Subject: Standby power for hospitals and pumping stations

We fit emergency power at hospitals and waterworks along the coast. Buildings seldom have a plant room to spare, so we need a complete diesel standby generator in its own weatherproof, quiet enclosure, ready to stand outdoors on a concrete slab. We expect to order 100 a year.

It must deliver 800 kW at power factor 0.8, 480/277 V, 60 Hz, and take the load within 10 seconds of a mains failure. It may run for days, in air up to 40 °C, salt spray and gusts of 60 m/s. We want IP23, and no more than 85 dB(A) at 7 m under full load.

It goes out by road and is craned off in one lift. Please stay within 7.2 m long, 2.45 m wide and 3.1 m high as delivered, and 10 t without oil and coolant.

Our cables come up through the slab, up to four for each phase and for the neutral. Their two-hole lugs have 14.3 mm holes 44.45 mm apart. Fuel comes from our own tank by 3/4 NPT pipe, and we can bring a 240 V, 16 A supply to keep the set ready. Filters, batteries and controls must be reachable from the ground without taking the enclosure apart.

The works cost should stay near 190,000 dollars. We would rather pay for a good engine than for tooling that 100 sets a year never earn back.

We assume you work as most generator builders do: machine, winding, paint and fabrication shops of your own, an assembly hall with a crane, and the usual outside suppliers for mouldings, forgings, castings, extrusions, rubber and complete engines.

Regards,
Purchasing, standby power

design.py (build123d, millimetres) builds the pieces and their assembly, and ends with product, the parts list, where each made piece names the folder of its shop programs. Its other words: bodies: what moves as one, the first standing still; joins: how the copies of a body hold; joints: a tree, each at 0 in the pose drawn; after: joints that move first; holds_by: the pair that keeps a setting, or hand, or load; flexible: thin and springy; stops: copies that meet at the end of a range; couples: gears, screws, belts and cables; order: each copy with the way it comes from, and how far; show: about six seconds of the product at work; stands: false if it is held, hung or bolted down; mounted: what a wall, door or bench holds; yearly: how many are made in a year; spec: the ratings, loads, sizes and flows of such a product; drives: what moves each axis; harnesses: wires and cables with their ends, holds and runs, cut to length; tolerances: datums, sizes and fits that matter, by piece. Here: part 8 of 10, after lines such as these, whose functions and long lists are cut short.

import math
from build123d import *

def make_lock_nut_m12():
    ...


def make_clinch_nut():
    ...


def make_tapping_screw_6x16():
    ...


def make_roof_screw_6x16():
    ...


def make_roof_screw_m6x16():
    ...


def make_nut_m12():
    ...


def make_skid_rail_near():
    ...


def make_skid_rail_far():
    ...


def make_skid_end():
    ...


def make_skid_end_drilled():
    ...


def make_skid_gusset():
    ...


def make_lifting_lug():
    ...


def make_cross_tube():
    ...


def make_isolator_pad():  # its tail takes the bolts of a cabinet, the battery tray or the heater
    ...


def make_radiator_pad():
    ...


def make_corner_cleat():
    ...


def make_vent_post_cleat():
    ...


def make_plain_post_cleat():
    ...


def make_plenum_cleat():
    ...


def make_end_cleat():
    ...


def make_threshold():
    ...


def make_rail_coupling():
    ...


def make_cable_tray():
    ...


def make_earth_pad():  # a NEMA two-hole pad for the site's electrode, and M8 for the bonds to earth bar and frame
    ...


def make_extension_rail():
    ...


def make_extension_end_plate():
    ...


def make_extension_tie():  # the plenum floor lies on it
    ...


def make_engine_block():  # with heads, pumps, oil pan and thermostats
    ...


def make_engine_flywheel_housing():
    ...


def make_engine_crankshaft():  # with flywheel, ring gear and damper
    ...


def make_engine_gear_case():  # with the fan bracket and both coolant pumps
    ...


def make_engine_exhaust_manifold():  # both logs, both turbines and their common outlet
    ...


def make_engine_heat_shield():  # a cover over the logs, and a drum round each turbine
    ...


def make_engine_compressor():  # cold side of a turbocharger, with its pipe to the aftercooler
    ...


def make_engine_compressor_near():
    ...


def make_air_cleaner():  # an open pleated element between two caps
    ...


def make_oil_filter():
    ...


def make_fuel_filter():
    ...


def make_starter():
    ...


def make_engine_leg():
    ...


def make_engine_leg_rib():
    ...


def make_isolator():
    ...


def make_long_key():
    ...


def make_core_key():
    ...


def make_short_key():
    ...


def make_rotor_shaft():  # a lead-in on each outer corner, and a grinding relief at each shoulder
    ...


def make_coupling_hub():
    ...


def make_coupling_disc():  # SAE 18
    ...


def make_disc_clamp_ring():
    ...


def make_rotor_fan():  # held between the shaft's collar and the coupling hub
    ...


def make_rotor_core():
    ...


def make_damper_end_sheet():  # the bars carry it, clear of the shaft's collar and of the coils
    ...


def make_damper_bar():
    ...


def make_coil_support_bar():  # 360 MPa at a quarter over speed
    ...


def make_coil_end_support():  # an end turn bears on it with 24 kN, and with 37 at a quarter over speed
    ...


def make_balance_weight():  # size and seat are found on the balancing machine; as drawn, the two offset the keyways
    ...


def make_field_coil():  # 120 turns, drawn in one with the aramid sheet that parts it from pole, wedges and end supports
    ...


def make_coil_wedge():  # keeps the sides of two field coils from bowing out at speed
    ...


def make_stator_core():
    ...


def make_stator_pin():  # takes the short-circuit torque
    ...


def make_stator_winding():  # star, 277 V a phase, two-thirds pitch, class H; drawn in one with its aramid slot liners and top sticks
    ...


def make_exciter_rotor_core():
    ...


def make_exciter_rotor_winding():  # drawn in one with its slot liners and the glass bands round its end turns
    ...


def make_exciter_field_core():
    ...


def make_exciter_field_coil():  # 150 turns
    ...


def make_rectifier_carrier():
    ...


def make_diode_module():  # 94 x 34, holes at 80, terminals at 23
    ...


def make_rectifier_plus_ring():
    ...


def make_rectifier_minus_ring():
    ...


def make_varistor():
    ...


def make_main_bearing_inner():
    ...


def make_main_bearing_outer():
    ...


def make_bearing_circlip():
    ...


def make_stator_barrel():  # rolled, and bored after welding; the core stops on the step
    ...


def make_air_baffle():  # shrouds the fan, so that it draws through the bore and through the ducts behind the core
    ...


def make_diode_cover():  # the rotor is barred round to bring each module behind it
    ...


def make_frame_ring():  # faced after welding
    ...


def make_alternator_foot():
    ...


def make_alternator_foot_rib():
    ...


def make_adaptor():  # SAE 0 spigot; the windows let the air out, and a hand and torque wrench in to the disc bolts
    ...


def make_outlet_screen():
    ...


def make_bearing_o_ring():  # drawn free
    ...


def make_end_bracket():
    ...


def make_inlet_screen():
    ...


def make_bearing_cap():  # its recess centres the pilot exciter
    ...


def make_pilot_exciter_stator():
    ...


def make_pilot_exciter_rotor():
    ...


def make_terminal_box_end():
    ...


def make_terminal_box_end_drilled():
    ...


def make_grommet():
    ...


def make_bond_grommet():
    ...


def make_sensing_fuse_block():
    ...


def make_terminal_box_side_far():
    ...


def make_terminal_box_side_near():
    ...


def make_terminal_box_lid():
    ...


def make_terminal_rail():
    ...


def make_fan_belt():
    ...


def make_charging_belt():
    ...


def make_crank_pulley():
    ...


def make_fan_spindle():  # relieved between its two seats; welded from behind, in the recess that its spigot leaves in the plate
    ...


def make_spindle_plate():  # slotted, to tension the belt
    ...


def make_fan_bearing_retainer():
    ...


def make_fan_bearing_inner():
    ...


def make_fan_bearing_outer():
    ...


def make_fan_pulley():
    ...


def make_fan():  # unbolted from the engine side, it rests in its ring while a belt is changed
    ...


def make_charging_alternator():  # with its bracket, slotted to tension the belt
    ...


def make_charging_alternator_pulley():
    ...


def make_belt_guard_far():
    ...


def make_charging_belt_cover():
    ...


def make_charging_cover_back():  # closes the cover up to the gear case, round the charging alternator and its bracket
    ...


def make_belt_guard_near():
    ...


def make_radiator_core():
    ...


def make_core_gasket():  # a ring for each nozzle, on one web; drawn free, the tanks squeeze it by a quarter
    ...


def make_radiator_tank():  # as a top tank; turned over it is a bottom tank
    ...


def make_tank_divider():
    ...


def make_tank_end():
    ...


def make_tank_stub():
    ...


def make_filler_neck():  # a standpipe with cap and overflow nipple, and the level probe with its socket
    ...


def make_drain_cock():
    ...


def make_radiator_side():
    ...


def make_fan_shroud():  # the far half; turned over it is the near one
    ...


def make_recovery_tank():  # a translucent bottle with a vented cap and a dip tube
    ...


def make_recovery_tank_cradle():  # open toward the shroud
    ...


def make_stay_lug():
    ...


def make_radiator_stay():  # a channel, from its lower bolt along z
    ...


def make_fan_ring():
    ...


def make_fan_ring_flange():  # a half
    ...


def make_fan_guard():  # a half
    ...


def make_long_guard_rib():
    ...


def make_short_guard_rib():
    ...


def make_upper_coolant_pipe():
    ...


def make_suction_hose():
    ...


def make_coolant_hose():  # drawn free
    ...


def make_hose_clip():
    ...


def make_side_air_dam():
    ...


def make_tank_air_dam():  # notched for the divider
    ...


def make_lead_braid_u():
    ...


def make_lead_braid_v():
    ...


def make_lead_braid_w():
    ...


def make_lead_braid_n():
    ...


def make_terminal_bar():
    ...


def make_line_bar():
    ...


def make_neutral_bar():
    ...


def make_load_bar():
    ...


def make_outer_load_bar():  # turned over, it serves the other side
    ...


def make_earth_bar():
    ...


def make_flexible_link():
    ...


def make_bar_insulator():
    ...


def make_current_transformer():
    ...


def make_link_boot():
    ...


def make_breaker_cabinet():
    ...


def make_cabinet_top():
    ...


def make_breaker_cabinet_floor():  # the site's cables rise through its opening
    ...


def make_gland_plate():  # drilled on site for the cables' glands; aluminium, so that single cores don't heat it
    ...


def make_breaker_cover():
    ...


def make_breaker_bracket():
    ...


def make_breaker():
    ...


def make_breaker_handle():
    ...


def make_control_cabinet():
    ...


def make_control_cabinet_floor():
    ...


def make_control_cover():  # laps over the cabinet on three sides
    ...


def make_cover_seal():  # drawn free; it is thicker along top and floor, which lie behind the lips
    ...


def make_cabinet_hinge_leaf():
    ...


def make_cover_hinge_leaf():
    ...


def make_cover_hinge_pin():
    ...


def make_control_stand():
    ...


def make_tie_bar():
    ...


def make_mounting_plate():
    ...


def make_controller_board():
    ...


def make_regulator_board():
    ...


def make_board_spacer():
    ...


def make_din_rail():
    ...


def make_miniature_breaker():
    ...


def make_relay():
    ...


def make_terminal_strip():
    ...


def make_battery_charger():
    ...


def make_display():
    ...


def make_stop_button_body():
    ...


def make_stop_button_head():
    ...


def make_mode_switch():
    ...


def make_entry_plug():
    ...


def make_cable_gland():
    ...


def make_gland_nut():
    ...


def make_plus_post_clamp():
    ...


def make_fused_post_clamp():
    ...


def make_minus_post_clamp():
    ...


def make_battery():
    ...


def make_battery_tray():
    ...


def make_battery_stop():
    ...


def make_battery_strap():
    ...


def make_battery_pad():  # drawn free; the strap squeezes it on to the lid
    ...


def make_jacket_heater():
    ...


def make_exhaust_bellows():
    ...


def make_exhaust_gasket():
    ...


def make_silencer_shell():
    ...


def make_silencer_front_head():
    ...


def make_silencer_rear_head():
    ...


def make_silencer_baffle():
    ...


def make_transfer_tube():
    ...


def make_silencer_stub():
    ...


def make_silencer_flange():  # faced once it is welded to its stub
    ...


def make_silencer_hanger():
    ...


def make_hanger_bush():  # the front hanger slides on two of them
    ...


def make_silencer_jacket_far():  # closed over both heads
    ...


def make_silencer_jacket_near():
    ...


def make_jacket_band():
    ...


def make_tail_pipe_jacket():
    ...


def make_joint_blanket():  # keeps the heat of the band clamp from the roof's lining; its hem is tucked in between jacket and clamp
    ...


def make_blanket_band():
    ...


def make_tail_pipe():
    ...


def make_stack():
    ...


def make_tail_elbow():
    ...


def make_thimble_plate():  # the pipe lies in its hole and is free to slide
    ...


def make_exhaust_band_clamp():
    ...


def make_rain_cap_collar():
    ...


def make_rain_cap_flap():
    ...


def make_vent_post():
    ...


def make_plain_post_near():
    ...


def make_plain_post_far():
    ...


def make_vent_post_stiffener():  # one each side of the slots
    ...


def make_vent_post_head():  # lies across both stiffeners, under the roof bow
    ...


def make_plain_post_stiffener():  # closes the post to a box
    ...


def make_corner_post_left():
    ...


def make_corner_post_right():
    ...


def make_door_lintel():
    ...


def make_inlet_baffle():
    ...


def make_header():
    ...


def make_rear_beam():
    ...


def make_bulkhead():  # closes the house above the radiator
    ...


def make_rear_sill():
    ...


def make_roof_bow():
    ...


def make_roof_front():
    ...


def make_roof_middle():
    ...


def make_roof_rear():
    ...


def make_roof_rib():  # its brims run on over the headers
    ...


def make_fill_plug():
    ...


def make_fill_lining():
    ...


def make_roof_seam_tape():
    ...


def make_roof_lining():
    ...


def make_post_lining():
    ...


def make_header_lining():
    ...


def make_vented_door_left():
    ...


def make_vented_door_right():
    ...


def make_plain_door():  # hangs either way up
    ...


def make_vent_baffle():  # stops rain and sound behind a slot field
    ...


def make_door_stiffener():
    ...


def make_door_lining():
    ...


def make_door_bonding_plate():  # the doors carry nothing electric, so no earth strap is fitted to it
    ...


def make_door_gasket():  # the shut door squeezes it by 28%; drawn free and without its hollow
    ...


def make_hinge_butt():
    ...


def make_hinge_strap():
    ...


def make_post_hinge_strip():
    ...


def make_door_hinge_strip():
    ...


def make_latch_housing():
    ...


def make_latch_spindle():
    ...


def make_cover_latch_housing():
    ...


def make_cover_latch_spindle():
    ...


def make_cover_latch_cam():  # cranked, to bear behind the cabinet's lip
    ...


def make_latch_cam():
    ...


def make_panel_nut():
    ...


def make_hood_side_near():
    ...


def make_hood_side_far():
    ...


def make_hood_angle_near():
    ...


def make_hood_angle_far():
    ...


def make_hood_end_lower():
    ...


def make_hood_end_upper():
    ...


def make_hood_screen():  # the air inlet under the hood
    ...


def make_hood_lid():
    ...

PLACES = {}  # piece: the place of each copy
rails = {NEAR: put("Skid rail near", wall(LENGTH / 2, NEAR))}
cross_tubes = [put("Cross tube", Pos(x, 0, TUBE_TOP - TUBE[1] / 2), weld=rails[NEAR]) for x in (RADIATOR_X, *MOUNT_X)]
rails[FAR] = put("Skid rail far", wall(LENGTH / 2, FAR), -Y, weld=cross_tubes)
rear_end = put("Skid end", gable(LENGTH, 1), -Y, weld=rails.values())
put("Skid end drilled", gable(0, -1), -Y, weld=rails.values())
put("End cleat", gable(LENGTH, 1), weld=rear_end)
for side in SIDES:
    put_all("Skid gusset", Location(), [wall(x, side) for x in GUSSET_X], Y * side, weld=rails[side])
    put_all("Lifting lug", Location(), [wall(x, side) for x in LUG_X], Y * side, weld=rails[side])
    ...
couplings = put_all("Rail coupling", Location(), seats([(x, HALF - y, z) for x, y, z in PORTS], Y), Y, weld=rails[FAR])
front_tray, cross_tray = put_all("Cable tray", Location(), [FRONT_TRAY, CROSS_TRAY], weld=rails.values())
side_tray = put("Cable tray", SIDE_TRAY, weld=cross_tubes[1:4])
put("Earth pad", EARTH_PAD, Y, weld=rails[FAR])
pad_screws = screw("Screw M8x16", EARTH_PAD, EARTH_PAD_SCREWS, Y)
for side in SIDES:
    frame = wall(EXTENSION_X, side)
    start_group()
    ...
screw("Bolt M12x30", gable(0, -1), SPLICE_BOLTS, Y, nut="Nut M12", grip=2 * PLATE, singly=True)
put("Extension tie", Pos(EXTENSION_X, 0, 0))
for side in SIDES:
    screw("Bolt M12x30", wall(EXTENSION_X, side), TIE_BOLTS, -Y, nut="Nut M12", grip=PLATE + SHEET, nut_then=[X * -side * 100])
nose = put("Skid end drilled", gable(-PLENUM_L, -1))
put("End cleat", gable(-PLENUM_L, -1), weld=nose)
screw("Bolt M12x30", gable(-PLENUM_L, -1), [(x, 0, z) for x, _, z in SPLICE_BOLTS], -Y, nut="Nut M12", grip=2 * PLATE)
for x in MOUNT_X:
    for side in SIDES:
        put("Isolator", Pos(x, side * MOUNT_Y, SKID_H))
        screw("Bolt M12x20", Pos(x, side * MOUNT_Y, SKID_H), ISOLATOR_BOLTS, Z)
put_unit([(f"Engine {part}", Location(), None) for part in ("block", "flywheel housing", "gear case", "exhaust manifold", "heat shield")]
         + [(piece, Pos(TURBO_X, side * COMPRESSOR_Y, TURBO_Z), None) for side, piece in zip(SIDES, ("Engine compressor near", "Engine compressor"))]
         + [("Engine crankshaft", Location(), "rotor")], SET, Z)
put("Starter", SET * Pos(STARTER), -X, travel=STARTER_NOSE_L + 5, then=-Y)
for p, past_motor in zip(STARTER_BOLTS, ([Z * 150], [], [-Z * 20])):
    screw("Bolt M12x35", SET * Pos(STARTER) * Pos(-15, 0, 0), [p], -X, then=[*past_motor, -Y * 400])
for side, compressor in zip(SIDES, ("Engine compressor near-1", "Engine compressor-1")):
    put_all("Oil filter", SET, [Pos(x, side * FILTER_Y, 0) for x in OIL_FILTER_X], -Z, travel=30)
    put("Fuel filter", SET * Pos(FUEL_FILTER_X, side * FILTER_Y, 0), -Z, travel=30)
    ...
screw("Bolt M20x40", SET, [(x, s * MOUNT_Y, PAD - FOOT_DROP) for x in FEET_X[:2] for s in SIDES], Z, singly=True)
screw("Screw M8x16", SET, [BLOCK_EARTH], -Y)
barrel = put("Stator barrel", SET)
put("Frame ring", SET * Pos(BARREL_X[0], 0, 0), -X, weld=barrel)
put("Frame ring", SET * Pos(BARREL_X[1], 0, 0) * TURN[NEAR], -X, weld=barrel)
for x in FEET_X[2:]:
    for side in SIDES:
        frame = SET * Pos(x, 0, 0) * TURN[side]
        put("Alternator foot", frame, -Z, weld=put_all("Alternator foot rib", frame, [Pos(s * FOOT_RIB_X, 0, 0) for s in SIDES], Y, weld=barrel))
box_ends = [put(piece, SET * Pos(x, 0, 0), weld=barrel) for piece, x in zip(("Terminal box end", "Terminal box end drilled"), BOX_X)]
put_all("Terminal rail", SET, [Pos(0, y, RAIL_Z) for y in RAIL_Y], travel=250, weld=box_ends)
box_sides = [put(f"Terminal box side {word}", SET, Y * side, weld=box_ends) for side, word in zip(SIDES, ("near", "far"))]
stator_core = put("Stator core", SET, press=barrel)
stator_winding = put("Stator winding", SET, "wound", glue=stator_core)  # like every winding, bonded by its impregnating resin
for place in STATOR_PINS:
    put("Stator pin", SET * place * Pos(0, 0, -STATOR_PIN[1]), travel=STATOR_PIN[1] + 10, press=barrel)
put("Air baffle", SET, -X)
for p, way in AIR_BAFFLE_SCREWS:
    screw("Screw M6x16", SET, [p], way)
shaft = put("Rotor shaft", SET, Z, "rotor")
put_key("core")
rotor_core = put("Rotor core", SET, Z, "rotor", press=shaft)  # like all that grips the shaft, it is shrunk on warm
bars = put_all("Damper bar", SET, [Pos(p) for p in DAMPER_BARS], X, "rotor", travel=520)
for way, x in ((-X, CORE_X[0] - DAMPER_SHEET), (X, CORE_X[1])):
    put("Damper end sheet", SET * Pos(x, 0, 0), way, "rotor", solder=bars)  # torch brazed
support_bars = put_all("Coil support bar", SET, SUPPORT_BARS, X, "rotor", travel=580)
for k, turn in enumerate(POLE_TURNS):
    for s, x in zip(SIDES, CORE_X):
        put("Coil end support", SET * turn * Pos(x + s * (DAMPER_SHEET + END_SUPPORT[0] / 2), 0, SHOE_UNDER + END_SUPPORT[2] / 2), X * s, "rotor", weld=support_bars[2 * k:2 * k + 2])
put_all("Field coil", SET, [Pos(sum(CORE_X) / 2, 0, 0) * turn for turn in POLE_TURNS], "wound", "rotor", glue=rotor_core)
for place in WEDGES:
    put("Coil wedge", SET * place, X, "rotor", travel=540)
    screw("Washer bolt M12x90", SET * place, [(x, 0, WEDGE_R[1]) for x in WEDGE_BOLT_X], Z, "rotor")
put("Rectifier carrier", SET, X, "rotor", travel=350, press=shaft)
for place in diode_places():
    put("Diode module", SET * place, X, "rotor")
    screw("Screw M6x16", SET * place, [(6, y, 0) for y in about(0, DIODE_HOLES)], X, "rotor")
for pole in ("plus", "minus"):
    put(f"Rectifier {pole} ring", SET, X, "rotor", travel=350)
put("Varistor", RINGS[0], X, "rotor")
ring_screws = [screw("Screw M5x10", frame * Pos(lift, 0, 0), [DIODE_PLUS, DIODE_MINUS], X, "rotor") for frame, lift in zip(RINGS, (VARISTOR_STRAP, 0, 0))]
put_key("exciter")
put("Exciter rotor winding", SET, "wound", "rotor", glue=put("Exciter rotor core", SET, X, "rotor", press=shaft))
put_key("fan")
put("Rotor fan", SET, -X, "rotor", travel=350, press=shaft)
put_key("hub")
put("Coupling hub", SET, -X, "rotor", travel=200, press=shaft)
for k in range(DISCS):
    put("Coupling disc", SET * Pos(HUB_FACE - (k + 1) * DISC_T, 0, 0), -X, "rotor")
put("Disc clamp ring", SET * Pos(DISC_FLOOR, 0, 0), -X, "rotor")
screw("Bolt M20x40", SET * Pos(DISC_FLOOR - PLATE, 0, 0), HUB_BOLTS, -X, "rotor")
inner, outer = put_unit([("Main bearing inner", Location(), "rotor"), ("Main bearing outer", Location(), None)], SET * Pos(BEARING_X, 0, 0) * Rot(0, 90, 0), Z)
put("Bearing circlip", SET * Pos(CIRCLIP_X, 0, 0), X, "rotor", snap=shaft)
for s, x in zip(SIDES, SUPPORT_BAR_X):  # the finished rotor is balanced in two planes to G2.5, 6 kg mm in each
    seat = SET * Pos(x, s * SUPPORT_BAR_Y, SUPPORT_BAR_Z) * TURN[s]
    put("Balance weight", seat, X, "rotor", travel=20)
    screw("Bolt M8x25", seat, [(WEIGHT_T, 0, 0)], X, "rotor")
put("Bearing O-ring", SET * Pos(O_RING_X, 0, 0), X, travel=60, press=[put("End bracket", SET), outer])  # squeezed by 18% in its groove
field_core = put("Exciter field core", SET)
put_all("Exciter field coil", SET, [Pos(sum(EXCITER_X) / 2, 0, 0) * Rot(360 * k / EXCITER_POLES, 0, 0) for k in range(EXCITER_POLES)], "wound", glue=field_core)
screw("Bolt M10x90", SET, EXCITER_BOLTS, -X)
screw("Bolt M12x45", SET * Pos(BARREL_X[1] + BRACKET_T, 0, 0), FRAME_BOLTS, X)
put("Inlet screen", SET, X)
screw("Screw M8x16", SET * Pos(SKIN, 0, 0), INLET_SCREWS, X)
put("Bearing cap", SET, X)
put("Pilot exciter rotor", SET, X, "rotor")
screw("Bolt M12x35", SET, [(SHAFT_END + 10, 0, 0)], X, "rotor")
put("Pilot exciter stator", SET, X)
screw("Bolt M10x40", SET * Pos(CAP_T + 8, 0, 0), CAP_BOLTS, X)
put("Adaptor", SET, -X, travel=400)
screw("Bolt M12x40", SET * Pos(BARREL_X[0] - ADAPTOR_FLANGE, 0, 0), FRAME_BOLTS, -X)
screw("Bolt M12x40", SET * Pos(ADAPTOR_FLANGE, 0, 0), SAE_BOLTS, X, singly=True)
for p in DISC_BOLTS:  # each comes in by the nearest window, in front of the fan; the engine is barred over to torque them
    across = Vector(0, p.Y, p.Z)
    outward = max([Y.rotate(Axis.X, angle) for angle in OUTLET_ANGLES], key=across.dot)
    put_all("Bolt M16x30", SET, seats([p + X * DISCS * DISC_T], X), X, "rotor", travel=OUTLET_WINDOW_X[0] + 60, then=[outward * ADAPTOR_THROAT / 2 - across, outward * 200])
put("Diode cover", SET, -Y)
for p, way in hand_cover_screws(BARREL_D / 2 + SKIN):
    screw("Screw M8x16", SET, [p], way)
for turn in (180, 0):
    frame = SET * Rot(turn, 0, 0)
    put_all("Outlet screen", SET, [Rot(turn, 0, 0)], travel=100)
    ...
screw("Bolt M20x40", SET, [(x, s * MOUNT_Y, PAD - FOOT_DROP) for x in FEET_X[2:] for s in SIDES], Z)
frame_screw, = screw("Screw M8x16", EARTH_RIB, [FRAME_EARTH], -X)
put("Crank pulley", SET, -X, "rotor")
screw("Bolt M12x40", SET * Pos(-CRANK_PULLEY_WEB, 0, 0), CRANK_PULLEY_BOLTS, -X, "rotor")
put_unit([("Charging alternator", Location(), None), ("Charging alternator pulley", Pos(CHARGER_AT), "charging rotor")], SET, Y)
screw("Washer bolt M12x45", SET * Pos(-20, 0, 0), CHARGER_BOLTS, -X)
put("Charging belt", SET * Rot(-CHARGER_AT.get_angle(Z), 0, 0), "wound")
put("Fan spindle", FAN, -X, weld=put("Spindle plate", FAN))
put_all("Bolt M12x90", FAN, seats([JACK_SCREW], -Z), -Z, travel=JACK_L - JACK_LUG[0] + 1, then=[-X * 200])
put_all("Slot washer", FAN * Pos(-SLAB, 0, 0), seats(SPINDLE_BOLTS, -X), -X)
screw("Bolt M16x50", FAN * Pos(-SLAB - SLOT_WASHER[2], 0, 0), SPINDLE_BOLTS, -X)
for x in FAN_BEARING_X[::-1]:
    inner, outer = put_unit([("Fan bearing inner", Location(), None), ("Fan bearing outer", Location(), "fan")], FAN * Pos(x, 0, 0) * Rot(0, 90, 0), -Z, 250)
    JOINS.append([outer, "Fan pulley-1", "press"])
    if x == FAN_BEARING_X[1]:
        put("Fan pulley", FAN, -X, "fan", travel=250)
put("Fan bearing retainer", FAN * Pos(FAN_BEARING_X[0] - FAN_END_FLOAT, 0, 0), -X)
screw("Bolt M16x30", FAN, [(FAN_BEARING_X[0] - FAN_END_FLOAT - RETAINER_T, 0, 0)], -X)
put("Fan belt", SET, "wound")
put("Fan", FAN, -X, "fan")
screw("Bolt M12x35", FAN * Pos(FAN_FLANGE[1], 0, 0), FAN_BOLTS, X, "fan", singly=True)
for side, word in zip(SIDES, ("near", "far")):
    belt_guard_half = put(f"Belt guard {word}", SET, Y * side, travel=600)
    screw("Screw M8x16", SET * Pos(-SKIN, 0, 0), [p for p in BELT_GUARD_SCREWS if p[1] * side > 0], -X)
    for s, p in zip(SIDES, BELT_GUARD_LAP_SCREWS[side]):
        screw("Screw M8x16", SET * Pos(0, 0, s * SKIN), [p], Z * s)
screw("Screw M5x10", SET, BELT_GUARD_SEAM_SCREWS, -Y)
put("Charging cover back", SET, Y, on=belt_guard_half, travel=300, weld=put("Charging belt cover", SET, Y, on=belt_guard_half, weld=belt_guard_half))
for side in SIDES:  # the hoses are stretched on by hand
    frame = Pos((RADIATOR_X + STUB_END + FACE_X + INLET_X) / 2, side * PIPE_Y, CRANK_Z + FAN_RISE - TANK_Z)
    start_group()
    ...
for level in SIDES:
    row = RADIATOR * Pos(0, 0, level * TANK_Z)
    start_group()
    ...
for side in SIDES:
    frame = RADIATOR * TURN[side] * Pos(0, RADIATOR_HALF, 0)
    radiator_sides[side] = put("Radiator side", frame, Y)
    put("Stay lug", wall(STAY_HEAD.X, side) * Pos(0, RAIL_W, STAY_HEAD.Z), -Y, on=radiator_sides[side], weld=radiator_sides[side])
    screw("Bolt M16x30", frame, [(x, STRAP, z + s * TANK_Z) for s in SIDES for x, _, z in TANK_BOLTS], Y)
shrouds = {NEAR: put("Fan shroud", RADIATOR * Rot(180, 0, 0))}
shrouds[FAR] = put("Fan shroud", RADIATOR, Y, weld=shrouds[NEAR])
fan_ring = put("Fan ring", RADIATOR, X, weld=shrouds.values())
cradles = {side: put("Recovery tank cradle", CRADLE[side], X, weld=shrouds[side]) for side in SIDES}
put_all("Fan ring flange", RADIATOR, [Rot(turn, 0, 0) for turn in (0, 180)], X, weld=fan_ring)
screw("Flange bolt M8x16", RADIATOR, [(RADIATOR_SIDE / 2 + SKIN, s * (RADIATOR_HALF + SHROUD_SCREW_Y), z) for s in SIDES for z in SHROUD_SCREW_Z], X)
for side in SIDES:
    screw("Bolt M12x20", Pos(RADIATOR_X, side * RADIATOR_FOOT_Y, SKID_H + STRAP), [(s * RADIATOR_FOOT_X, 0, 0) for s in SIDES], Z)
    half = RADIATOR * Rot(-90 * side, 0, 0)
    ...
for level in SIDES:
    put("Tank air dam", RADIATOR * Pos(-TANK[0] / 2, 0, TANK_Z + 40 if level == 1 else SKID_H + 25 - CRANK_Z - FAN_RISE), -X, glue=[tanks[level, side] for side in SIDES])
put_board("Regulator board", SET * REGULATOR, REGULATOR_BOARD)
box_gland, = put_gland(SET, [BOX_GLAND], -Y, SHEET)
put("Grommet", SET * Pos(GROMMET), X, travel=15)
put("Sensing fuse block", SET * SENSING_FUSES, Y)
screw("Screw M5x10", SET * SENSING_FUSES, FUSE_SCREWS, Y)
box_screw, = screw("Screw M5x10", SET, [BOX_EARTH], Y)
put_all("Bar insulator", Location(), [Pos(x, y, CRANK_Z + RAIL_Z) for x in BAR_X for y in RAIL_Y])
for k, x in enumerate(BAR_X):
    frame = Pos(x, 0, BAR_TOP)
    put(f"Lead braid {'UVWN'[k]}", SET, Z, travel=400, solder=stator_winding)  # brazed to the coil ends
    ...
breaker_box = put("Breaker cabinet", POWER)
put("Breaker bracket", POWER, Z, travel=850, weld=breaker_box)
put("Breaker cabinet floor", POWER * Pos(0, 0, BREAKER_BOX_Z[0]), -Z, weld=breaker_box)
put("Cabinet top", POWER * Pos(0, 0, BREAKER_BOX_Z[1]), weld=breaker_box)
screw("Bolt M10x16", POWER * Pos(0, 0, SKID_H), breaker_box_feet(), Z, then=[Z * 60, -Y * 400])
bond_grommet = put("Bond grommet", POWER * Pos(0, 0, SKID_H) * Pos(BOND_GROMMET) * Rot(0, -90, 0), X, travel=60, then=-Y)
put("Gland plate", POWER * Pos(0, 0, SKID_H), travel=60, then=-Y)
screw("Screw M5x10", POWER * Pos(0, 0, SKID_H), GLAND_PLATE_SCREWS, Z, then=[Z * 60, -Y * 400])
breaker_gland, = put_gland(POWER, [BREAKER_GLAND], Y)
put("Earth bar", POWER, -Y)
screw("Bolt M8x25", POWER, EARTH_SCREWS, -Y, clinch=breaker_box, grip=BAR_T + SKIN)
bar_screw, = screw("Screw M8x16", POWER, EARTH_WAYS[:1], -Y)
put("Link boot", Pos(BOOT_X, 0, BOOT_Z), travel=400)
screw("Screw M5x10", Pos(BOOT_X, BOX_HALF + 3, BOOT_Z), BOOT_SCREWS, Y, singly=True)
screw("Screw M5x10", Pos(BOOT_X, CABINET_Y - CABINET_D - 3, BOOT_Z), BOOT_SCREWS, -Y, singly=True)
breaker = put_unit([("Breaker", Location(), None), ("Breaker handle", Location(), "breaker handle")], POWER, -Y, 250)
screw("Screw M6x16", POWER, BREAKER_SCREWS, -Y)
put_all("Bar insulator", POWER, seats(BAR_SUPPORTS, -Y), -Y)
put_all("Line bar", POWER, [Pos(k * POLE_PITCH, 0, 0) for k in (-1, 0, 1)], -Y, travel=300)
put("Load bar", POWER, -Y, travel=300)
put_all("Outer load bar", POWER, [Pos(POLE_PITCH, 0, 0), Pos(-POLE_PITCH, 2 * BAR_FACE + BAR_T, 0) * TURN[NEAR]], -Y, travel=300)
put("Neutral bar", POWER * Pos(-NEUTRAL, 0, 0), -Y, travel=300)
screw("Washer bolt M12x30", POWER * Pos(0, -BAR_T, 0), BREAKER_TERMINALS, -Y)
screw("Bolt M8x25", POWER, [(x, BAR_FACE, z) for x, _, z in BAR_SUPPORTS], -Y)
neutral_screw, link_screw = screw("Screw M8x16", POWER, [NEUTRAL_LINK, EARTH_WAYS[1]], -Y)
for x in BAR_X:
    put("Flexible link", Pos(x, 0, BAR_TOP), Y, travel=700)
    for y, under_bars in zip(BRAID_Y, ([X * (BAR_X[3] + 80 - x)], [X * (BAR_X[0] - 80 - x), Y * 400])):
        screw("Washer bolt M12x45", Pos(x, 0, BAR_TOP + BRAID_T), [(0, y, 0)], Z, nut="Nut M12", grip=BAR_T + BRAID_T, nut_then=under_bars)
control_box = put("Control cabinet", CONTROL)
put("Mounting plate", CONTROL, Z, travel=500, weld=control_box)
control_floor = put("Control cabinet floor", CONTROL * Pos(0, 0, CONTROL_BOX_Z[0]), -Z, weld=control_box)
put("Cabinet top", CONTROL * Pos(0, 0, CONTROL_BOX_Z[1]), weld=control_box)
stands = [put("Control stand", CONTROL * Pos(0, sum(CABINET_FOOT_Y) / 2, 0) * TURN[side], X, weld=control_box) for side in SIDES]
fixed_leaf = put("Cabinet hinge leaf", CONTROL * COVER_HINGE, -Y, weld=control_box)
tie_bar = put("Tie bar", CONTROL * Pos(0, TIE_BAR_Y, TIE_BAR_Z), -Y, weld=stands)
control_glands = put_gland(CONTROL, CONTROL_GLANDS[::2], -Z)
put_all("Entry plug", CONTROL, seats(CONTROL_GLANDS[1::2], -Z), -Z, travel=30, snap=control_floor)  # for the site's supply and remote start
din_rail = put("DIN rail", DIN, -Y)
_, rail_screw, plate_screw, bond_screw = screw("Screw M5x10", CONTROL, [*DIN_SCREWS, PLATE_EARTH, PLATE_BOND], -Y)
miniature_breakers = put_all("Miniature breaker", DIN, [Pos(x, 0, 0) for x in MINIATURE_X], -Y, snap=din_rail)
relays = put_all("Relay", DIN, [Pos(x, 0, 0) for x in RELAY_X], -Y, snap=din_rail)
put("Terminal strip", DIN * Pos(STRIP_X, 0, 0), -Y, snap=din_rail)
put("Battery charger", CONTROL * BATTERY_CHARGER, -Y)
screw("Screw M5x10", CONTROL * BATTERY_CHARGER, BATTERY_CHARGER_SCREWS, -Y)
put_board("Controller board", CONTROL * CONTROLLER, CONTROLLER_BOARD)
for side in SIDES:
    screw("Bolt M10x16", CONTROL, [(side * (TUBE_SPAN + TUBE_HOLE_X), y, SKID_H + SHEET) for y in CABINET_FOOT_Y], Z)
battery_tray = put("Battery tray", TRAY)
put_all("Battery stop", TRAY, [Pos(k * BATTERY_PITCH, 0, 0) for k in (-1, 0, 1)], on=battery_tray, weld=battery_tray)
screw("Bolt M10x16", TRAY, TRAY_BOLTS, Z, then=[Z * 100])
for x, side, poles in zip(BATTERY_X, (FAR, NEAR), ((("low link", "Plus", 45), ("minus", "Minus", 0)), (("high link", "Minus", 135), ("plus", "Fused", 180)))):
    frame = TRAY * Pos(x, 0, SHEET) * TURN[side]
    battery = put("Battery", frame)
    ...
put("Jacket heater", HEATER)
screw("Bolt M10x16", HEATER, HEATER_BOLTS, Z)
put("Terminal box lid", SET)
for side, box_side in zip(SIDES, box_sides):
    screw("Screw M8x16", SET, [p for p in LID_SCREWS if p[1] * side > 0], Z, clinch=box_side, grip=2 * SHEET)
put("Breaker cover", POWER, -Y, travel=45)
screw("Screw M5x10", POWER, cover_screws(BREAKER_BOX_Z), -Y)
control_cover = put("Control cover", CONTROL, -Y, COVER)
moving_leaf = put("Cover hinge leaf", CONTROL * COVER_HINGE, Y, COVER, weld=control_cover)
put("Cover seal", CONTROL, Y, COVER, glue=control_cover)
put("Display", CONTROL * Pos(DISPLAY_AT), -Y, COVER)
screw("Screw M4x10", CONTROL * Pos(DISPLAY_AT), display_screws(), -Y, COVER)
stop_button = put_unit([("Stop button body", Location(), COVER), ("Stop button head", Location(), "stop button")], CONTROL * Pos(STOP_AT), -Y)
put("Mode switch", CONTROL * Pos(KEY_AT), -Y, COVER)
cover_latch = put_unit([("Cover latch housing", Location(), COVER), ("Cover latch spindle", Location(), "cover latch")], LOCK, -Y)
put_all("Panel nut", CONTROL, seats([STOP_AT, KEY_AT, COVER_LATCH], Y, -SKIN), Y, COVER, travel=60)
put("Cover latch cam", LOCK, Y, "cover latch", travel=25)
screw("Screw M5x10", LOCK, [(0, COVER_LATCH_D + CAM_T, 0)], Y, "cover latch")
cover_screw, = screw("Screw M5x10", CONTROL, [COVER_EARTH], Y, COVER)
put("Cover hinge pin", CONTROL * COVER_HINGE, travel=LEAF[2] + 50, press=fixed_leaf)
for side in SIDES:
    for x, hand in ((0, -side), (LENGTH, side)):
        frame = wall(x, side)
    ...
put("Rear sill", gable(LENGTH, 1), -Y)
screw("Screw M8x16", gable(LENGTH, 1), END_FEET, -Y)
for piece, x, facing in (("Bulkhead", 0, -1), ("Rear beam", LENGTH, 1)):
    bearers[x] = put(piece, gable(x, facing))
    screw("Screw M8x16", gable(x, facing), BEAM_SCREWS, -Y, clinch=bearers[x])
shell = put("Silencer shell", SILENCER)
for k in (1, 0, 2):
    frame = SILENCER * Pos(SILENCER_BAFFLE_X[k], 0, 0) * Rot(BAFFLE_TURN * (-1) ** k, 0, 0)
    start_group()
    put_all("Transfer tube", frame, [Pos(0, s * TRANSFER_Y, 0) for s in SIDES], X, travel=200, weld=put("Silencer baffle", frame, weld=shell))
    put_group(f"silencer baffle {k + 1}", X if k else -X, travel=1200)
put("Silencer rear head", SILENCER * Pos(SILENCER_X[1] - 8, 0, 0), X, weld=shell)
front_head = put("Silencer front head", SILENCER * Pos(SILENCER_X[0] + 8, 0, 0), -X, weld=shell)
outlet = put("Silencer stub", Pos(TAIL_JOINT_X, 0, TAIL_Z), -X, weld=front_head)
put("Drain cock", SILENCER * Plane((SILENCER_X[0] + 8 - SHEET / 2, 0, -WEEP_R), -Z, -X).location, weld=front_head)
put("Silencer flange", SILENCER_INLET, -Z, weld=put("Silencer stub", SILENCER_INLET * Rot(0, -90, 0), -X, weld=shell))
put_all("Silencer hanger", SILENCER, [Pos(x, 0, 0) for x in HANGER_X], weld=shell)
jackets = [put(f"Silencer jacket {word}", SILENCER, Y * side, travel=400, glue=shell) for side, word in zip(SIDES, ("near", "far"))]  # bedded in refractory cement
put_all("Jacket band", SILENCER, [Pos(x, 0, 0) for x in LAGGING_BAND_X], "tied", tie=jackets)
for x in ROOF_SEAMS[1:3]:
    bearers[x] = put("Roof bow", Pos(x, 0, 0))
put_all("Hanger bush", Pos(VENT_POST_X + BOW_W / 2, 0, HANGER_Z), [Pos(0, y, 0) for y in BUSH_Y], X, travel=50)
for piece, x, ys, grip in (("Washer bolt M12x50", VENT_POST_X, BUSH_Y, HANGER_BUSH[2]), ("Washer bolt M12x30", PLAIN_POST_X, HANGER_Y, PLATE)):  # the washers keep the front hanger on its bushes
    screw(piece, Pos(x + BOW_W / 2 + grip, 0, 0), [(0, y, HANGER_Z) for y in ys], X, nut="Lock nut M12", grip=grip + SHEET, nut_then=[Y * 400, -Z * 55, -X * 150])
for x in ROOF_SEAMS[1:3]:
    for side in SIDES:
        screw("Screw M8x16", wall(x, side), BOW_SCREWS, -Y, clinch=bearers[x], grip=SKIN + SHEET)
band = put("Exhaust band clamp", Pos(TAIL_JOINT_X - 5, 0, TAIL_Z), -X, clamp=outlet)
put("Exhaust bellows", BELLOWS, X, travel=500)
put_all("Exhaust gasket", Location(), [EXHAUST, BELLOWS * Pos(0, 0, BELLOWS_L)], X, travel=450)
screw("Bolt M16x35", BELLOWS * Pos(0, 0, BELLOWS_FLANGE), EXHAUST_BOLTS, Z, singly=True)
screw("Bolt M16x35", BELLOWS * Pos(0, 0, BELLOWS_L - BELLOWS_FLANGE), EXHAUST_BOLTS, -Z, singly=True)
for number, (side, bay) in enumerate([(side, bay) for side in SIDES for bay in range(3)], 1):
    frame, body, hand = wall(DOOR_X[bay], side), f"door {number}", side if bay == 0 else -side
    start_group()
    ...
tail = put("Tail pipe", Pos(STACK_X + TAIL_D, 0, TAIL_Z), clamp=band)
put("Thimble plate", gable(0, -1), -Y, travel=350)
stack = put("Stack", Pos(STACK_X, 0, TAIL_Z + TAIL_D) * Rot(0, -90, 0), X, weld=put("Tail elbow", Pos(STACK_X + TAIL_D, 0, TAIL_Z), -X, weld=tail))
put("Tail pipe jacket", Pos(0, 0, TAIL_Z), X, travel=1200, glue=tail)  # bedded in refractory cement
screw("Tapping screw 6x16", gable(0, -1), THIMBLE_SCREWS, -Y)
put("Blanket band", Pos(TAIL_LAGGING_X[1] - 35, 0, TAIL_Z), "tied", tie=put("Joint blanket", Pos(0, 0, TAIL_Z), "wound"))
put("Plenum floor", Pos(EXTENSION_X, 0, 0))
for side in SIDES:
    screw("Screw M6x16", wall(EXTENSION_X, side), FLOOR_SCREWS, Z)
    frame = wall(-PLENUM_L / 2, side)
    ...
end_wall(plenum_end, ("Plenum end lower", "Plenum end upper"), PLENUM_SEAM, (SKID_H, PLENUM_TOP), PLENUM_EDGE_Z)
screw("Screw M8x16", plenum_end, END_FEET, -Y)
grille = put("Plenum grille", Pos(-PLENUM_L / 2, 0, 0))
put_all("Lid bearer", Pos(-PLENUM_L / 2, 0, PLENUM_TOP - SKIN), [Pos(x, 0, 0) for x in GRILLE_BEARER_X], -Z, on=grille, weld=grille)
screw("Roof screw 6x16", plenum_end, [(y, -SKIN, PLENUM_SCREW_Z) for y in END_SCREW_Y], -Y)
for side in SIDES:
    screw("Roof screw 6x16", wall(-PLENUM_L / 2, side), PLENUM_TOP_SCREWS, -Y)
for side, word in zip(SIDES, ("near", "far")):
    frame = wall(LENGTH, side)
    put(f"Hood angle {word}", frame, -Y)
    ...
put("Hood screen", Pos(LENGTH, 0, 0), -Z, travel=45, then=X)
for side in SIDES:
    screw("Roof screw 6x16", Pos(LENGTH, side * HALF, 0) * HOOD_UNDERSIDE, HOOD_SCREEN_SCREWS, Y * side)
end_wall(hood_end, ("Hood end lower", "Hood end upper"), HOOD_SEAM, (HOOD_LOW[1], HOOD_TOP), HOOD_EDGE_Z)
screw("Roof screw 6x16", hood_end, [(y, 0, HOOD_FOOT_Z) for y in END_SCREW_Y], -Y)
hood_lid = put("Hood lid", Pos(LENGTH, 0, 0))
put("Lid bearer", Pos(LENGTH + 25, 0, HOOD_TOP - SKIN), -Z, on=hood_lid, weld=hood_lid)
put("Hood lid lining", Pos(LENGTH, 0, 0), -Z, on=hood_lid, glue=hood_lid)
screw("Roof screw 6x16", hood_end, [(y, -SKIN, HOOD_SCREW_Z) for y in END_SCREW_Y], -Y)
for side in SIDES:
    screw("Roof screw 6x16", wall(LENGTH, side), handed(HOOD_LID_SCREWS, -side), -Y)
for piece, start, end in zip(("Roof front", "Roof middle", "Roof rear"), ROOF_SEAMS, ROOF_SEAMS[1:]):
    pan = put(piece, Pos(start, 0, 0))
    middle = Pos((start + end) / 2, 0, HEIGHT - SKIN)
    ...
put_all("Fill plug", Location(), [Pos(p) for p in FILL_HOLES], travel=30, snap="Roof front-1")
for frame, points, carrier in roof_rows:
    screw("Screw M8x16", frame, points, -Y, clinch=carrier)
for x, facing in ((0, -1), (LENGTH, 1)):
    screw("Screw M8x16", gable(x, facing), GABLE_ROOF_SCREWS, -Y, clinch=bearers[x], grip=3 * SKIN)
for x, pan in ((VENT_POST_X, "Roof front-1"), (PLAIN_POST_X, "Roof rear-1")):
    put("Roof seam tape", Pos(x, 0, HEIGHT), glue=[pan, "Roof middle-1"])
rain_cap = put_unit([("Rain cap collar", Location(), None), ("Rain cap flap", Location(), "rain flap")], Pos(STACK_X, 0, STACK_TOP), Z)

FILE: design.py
def copies(piece, part):
    return [place * part for place in PLACES[piece]]


if __name__ == "__main__":
    assembly = Compound(children=[
        *copies("Clinch nut", make_clinch_nut()),  # Clinch nut
        *copies("Tapping screw 6x16", make_tapping_screw_6x16()),  # Tapping screw 6x16
        *copies("Roof screw 6x16", make_roof_screw_6x16()),  # Roof screw 6x16
        *copies("Roof screw M6x16", make_roof_screw_m6x16()),  # Roof screw M6x16
        *copies("Nut M12", make_nut_m12()),  # Nut M12
        *copies("Lock nut M12", make_lock_nut_m12()),  # Lock nut M12
        *copies("Skid rail near", make_skid_rail_near()),  # Skid rail near
        *copies("Skid rail far", make_skid_rail_far()),  # Skid rail far
        *copies("Skid end", make_skid_end()),  # Skid end
        *copies("Skid end drilled", make_skid_end_drilled()),  # Skid end drilled
        *copies("Skid gusset", make_skid_gusset()),  # Skid gusset
        *copies("Lifting lug", make_lifting_lug()),  # Lifting lug
        *copies("Cross tube", make_cross_tube()),  # Cross tube
        *copies("Isolator pad", make_isolator_pad()),  # Isolator pad
        *copies("Radiator pad", make_radiator_pad()),  # Radiator pad
        *copies("Corner cleat", make_corner_cleat()),  # Corner cleat
        *copies("Vent post cleat", make_vent_post_cleat()),  # Vent post cleat
        *copies("Plain post cleat", make_plain_post_cleat()),  # Plain post cleat
        *copies("Plenum cleat", make_plenum_cleat()),  # Plenum cleat
        *copies("End cleat", make_end_cleat()),  # End cleat
        *copies("Threshold", make_threshold()),  # Threshold
        *copies("Rail coupling", make_rail_coupling()),  # Rail coupling
        *copies("Cable tray", make_cable_tray()),  # Cable tray
        *copies("Earth pad", make_earth_pad()),  # Earth pad
        *copies("Extension rail", make_extension_rail()),  # Extension rail
        *copies("Extension end plate", make_extension_end_plate()),  # Extension end plate
        *copies("Extension tie", make_extension_tie()),  # Extension tie
        *copies("Engine block", make_engine_block()),  # Engine block
        *copies("Engine flywheel housing", make_engine_flywheel_housing()),  # Engine flywheel housing
        *copies("Engine crankshaft", make_engine_crankshaft()),  # Engine crankshaft
        *copies("Engine gear case", make_engine_gear_case()),  # Engine gear case
        *copies("Engine exhaust manifold", make_engine_exhaust_manifold()),  # Engine exhaust manifold
        *copies("Engine heat shield", make_engine_heat_shield()),  # Engine heat shield
        *copies("Engine compressor", make_engine_compressor()),  # Engine compressor
        *copies("Engine compressor near", make_engine_compressor_near()),  # Engine compressor near
        *copies("Air cleaner", make_air_cleaner()),  # Air cleaner
        *copies("Oil filter", make_oil_filter()),  # Oil filter
        *copies("Fuel filter", make_fuel_filter()),  # Fuel filter
        *copies("Starter", make_starter()),  # Starter
        *copies("Engine leg", make_engine_leg()),  # Engine leg
        *copies("Engine leg rib", make_engine_leg_rib()),  # Engine leg rib
        *copies("Isolator", make_isolator()),  # Isolator
        *copies("Long key", make_long_key()),  # Long key
        *copies("Core key", make_core_key()),  # Core key
        *copies("Short key", make_short_key()),  # Short key
        *copies("Rotor shaft", make_rotor_shaft()),  # Rotor shaft
        *copies("Coupling hub", make_coupling_hub()),  # Coupling hub
        *copies("Coupling disc", make_coupling_disc()),  # Coupling disc
        *copies("Disc clamp ring", make_disc_clamp_ring()),  # Disc clamp ring
        *copies("Rotor fan", make_rotor_fan()),  # Rotor fan
        *copies("Rotor core", make_rotor_core()),  # Rotor core
        *copies("Damper end sheet", make_damper_end_sheet()),  # Damper end sheet
        *copies("Damper bar", make_damper_bar()),  # Damper bar
        *copies("Coil support bar", make_coil_support_bar()),  # Coil support bar
        *copies("Coil end support", make_coil_end_support()),  # Coil end support
        *copies("Field coil", make_field_coil()),  # Field coil
        *copies("Coil wedge", make_coil_wedge()),  # Coil wedge
        *copies("Balance weight", make_balance_weight()),  # Balance weight
        *copies("Stator core", make_stator_core()),  # Stator core
        *copies("Stator pin", make_stator_pin()),  # Stator pin
        *copies("Stator winding", make_stator_winding()),  # Stator winding
        *copies("Exciter rotor core", make_exciter_rotor_core()),  # Exciter rotor core
        *copies("Exciter rotor winding", make_exciter_rotor_winding()),  # Exciter rotor winding
        *copies("Exciter field core", make_exciter_field_core()),  # Exciter field core
        *copies("Exciter field coil", make_exciter_field_coil()),  # Exciter field coil
        *copies("Rectifier carrier", make_rectifier_carrier()),  # Rectifier carrier
        *copies("Rectifier plus ring", make_rectifier_plus_ring()),  # Rectifier plus ring
        *copies("Rectifier minus ring", make_rectifier_minus_ring()),  # Rectifier minus ring
        *copies("Diode module", make_diode_module()),  # Diode module
        *copies("Varistor", make_varistor()),  # Varistor
        *copies("Main bearing inner", make_main_bearing_inner()),  # Main bearing inner
        *copies("Main bearing outer", make_main_bearing_outer()),  # Main bearing outer
        *copies("Bearing circlip", make_bearing_circlip()),  # Bearing circlip
        *copies("Stator barrel", make_stator_barrel()),  # Stator barrel
        *copies("Air baffle", make_air_baffle()),  # Air baffle
        *copies("Diode cover", make_diode_cover()),  # Diode cover
        *copies("Frame ring", make_frame_ring()),  # Frame ring
        *copies("Alternator foot", make_alternator_foot()),  # Alternator foot
        *copies("Alternator foot rib", make_alternator_foot_rib()),  # Alternator foot rib
        *copies("Adaptor", make_adaptor()),  # Adaptor
        *copies("Outlet screen", make_outlet_screen()),  # Outlet screen
        *copies("End bracket", make_end_bracket()),  # End bracket
        *copies("Bearing O-ring", make_bearing_o_ring()),  # Bearing O-ring
        *copies("Inlet screen", make_inlet_screen()),  # Inlet screen
        *copies("Bearing cap", make_bearing_cap()),  # Bearing cap
        *copies("Pilot exciter stator", make_pilot_exciter_stator()),  # Pilot exciter stator
        *copies("Pilot exciter rotor", make_pilot_exciter_rotor()),  # Pilot exciter rotor
        *copies("Terminal box end", make_terminal_box_end()),  # Terminal box end
        *copies("Terminal box end drilled", make_terminal_box_end_drilled()),  # Terminal box end drilled
        *copies("Grommet", make_grommet()),  # Grommet
        *copies("Bond grommet", make_bond_grommet()),  # Bond grommet
        *copies("Sensing fuse block", make_sensing_fuse_block()),  # Sensing fuse block
        *copies("Terminal box side far", make_terminal_box_side_far()),  # Terminal box side far
        *copies("Terminal box side near", make_terminal_box_side_near()),  # Terminal box side near
        *copies("Terminal box lid", make_terminal_box_lid()),  # Terminal box lid
        *copies("Terminal rail", make_terminal_rail()),  # Terminal rail
        *copies("Fan belt", make_fan_belt()),  # Fan belt
        *copies("Charging belt", make_charging_belt()),  # Charging belt
        *copies("Crank pulley", make_crank_pulley()),  # Crank pulley
        *copies("Fan spindle", make_fan_spindle()),  # Fan spindle
        *copies("Spindle plate", make_spindle_plate()),  # Spindle plate
        *copies("Fan bearing retainer", make_fan_bearing_retainer()),  # Fan bearing retainer
        *copies("Fan bearing inner", make_fan_bearing_inner()),  # Fan bearing inner
        *copies("Fan bearing outer", make_fan_bearing_outer()),  # Fan bearing outer
        *copies("Fan pulley", make_fan_pulley()),  # Fan pulley
        *copies("Fan", make_fan()),  # Fan
        *copies("Charging alternator", make_charging_alternator()),  # Charging alternator
        *copies("Charging alternator pulley", make_charging_alternator_pulley()),  # Charging alternator pulley
        *copies("Belt guard far", make_belt_guard_far()),  # Belt guard far
        *copies("Charging belt cover", make_charging_belt_cover()),  # Charging belt cover
        *copies("Charging cover back", make_charging_cover_back()),  # Charging cover back
        *copies("Belt guard near", make_belt_guard_near()),  # Belt guard near
        *copies("Radiator core", make_radiator_core()),  # Radiator core
        *copies("Core gasket", make_core_gasket()),  # Core gasket
        *copies("Radiator tank", make_radiator_tank()),  # Radiator tank
        *copies("Tank divider", make_tank_divider()),  # Tank divider
        *copies("Tank end", make_tank_end()),  # Tank end
        *copies("Tank stub", make_tank_stub()),  # Tank stub
        *copies("Filler neck", make_filler_neck()),  # Filler neck
        *copies("Drain cock", make_drain_cock()),  # Drain cock
        *copies("Radiator side", make_radiator_side()),  # Radiator side
        *copies("Fan shroud", make_fan_shroud()),  # Fan shroud
        *copies("Recovery tank", make_recovery_tank()),  # Recovery tank
        *copies("Recovery tank cradle", make_recovery_tank_cradle()),  # Recovery tank cradle
        *copies("Stay lug", make_stay_lug()),  # Stay lug
        *copies("Radiator stay", make_radiator_stay()),  # Radiator stay
        *copies("Fan ring", make_fan_ring()),  # Fan ring
        *copies("Fan ring flange", make_fan_ring_flange()),  # Fan ring flange
        *copies("Fan guard", make_fan_guard()),  # Fan guard
        *copies("Long guard rib", make_long_guard_rib()),  # Long guard rib
        *copies("Short guard rib", make_short_guard_rib()),  # Short guard rib
        *copies("Upper coolant pipe", make_upper_coolant_pipe()),  # Upper coolant pipe
        *copies("Coolant hose", make_coolant_hose()),  # Coolant hose
        *copies("Suction hose", make_suction_hose()),  # Suction hose
        *copies("Hose clip", make_hose_clip()),  # Hose clip
        *copies("Side air dam", make_side_air_dam()),  # Side air dam
        *copies("Tank air dam", make_tank_air_dam()),  # Tank air dam
        *copies("Lead braid U", make_lead_braid_u()),  # Lead braid U
        *copies("Lead braid V", make_lead_braid_v()),  # Lead braid V
        *copies("Lead braid W", make_lead_braid_w()),  # Lead braid W
        *copies("Lead braid N", make_lead_braid_n()),  # Lead braid N
        *copies("Terminal bar", make_terminal_bar()),  # Terminal bar
        *copies("Line bar", make_line_bar()),  # Line bar
        *copies("Neutral bar", make_neutral_bar()),  # Neutral bar
        *copies("Load bar", make_load_bar()),  # Load bar

        *copies("Outer load bar", make_outer_load_bar()),  # Outer load bar
        *copies("Earth bar", make_earth_bar()),  # Earth bar
        *copies("Flexible link", make_flexible_link()),  # Flexible link
        *copies("Bar insulator", make_bar_insulator()),  # Bar insulator
        *copies("Current transformer", make_current_transformer()),  # Current transformer
        *copies("Link boot", make_link_boot()),  # Link boot
        *copies("Breaker cabinet", make_breaker_cabinet()),  # Breaker cabinet
        *copies("Cabinet top", make_cabinet_top()),  # Cabinet top
        *copies("Breaker cabinet floor", make_breaker_cabinet_floor()),  # Breaker cabinet floor
        *copies("Gland plate", make_gland_plate()),  # Gland plate
        *copies("Breaker cover", make_breaker_cover()),  # Breaker cover
        *copies("Breaker bracket", make_breaker_bracket()),  # Breaker bracket
        *copies("Breaker", make_breaker()),  # Breaker
        *copies("Breaker handle", make_breaker_handle()),  # Breaker handle
        *copies("Control cabinet", make_control_cabinet()),  # Control cabinet
        *copies("Control cabinet floor", make_control_cabinet_floor()),  # Control cabinet floor
        *copies("Control cover", make_control_cover()),  # Control cover
        *copies("Cover seal", make_cover_seal()),  # Cover seal
        *copies("Cabinet hinge leaf", make_cabinet_hinge_leaf()),  # Cabinet hinge leaf
        *copies("Cover hinge leaf", make_cover_hinge_leaf()),  # Cover hinge leaf
        *copies("Cover hinge pin", make_cover_hinge_pin()),  # Cover hinge pin
        *copies("Cover latch housing", make_cover_latch_housing()),  # Cover latch housing
        *copies("Cover latch spindle", make_cover_latch_spindle()),  # Cover latch spindle
        *copies("Cover latch cam", make_cover_latch_cam()),  # Cover latch cam
        *copies("Control stand", make_control_stand()),  # Control stand
        *copies("Tie bar", make_tie_bar()),  # Tie bar
        *copies("Mounting plate", make_mounting_plate()),  # Mounting plate
        *copies("Controller board", make_controller_board()),  # Controller board
        *copies("Regulator board", make_regulator_board()),  # Regulator board
        *copies("Board spacer", make_board_spacer()),  # Board spacer
        *copies("DIN rail", make_din_rail()),  # DIN rail
        *copies("Miniature breaker", make_miniature_breaker()),  # Miniature breaker
        *copies("Relay", make_relay()),  # Relay
        *copies("Terminal strip", make_terminal_strip()),  # Terminal strip
        *copies("Battery charger", make_battery_charger()),  # Battery charger
        *copies("Display", make_display()),  # Display
        *copies("Stop button body", make_stop_button_body()),  # Stop button body
        *copies("Stop button head", make_stop_button_head()),  # Stop button head
        *copies("Mode switch", make_mode_switch()),  # Mode switch
        *copies("Cable gland", make_cable_gland()),  # Cable gland
        *copies("Gland nut", make_gland_nut()),  # Gland nut
        *copies("Entry plug", make_entry_plug()),  # Entry plug
        *copies("Battery", make_battery()),  # Battery
        *copies("Minus post clamp", make_minus_post_clamp()),  # Minus post clamp
        *copies("Fused post clamp", make_fused_post_clamp()),  # Fused post clamp
        *copies("Plus post clamp", make_plus_post_clamp()),  # Plus post clamp
        *copies("Battery tray", make_battery_tray()),  # Battery tray
        *copies("Battery stop", make_battery_stop()),  # Battery stop
        *copies("Battery strap", make_battery_strap()),  # Battery strap
        *copies("Battery pad", make_battery_pad()),  # Battery pad
        *copies("Jacket heater", make_jacket_heater()),  # Jacket heater
        *copies("Exhaust bellows", make_exhaust_bellows()),  # Exhaust bellows
        *copies("Exhaust gasket", make_exhaust_gasket()),  # Exhaust gasket
        *copies("Silencer shell", make_silencer_shell()),  # Silencer shell
        *copies("Silencer front head", make_silencer_front_head()),  # Silencer front head
        *copies("Silencer rear head", make_silencer_rear_head()),  # Silencer rear head
        *copies("Silencer baffle", make_silencer_baffle()),  # Silencer baffle
        *copies("Transfer tube", make_transfer_tube()),  # Transfer tube
        *copies("Silencer stub", make_silencer_stub()),  # Silencer stub
        *copies("Silencer flange", make_silencer_flange()),  # Silencer flange
        *copies("Silencer hanger", make_silencer_hanger()),  # Silencer hanger
        *copies("Hanger bush", make_hanger_bush()),  # Hanger bush
        *copies("Silencer jacket far", make_silencer_jacket_far()),  # Silencer jacket far
        *copies("Silencer jacket near", make_silencer_jacket_near()),  # Silencer jacket near
        *copies("Jacket band", make_jacket_band()),  # Jacket band
        *copies("Tail pipe jacket", make_tail_pipe_jacket()),  # Tail pipe jacket
        *copies("Joint blanket", make_joint_blanket()),  # Joint blanket
        *copies("Blanket band", make_blanket_band()),  # Blanket band
        *copies("Tail pipe", make_tail_pipe()),  # Tail pipe
        *copies("Stack", make_stack()),  # Stack
        *copies("Tail elbow", make_tail_elbow()),  # Tail elbow
        *copies("Thimble plate", make_thimble_plate()),  # Thimble plate
        *copies("Exhaust band clamp", make_exhaust_band_clamp()),  # Exhaust band clamp
        *copies("Rain cap collar", make_rain_cap_collar()),  # Rain cap collar
        *copies("Rain cap flap", make_rain_cap_flap()),  # Rain cap flap
        *copies("Vent post", make_vent_post()),  # Vent post
        *copies("Vent post stiffener", make_vent_post_stiffener()),  # Vent post stiffener
        *copies("Vent post head", make_vent_post_head()),  # Vent post head
        *copies("Plain post near", make_plain_post_near()),  # Plain post near
        *copies("Plain post far", make_plain_post_far()),  # Plain post far
        *copies("Plain post stiffener", make_plain_post_stiffener()),  # Plain post stiffener
        *copies("Corner post left", make_corner_post_left()),  # Corner post left
        *copies("Corner post right", make_corner_post_right()),  # Corner post right
        *copies("Door lintel", make_door_lintel()),  # Door lintel
        *copies("Inlet baffle", make_inlet_baffle()),  # Inlet baffle
        *copies("Header", make_header()),  # Header
        *copies("Rear beam", make_rear_beam()),  # Rear beam
        *copies("Bulkhead", make_bulkhead()),  # Bulkhead
        *copies("Rear sill", make_rear_sill()),  # Rear sill
        *copies("Roof bow", make_roof_bow()),  # Roof bow
        *copies("Roof front", make_roof_front()),  # Roof front
        *copies("Roof middle", make_roof_middle()),  # Roof middle
        *copies("Roof rear", make_roof_rear()),  # Roof rear
        *copies("Roof rib", make_roof_rib()),  # Roof rib
        *copies("Fill plug", make_fill_plug()),  # Fill plug
        *copies("Roof seam tape", make_roof_seam_tape()),  # Roof seam tape
        *copies("Roof lining", make_roof_lining()),  # Roof lining
        *copies("Fill lining", make_fill_lining()),  # Fill lining
        *copies("Post lining", make_post_lining()),  # Post lining
        *copies("Header lining", make_header_lining()),  # Header lining
        *copies("Vented door left", make_vented_door_left()),  # Vented door left
        *copies("Vented door right", make_vented_door_right()),  # Vented door right
        *copies("Plain door", make_plain_door()),  # Plain door
        *copies("Vent baffle", make_vent_baffle()),  # Vent baffle
        *copies("Door stiffener", make_door_stiffener()),  # Door stiffener
        *copies("Door lining", make_door_lining()),  # Door lining
        *copies("Door bonding plate", make_door_bonding_plate()),  # Door bonding plate
        *copies("Door gasket", make_door_gasket()),  # Door gasket
        *copies("Hinge butt", make_hinge_butt()),  # Hinge butt
        *copies("Hinge strap", make_hinge_strap()),  # Hinge strap
        *copies("Post hinge strip", make_post_hinge_strip()),  # Post hinge strip
        *copies("Door hinge strip", make_door_hinge_strip()),  # Door hinge strip
        *copies("Latch housing", make_latch_housing()),  # Latch housing
        *copies("Latch spindle", make_latch_spindle()),  # Latch spindle
        *copies("Latch cam", make_latch_cam()),  # Latch cam
        *copies("Panel nut", make_panel_nut()),  # Panel nut
        *copies("Hood side near", make_hood_side_near()),  # Hood side near
        *copies("Hood side far", make_hood_side_far()),  # Hood side far
        *copies("Hood angle near", make_hood_angle_near()),  # Hood angle near
        *copies("Hood angle far", make_hood_angle_far()),  # Hood angle far
        *copies("Hood end lower", make_hood_end_lower()),  # Hood end lower
        *copies("Hood end upper", make_hood_end_upper()),  # Hood end upper
        *copies("Hood screen", make_hood_screen()),  # Hood screen
        *copies("Hood lid", make_hood_lid()),  # Hood lid
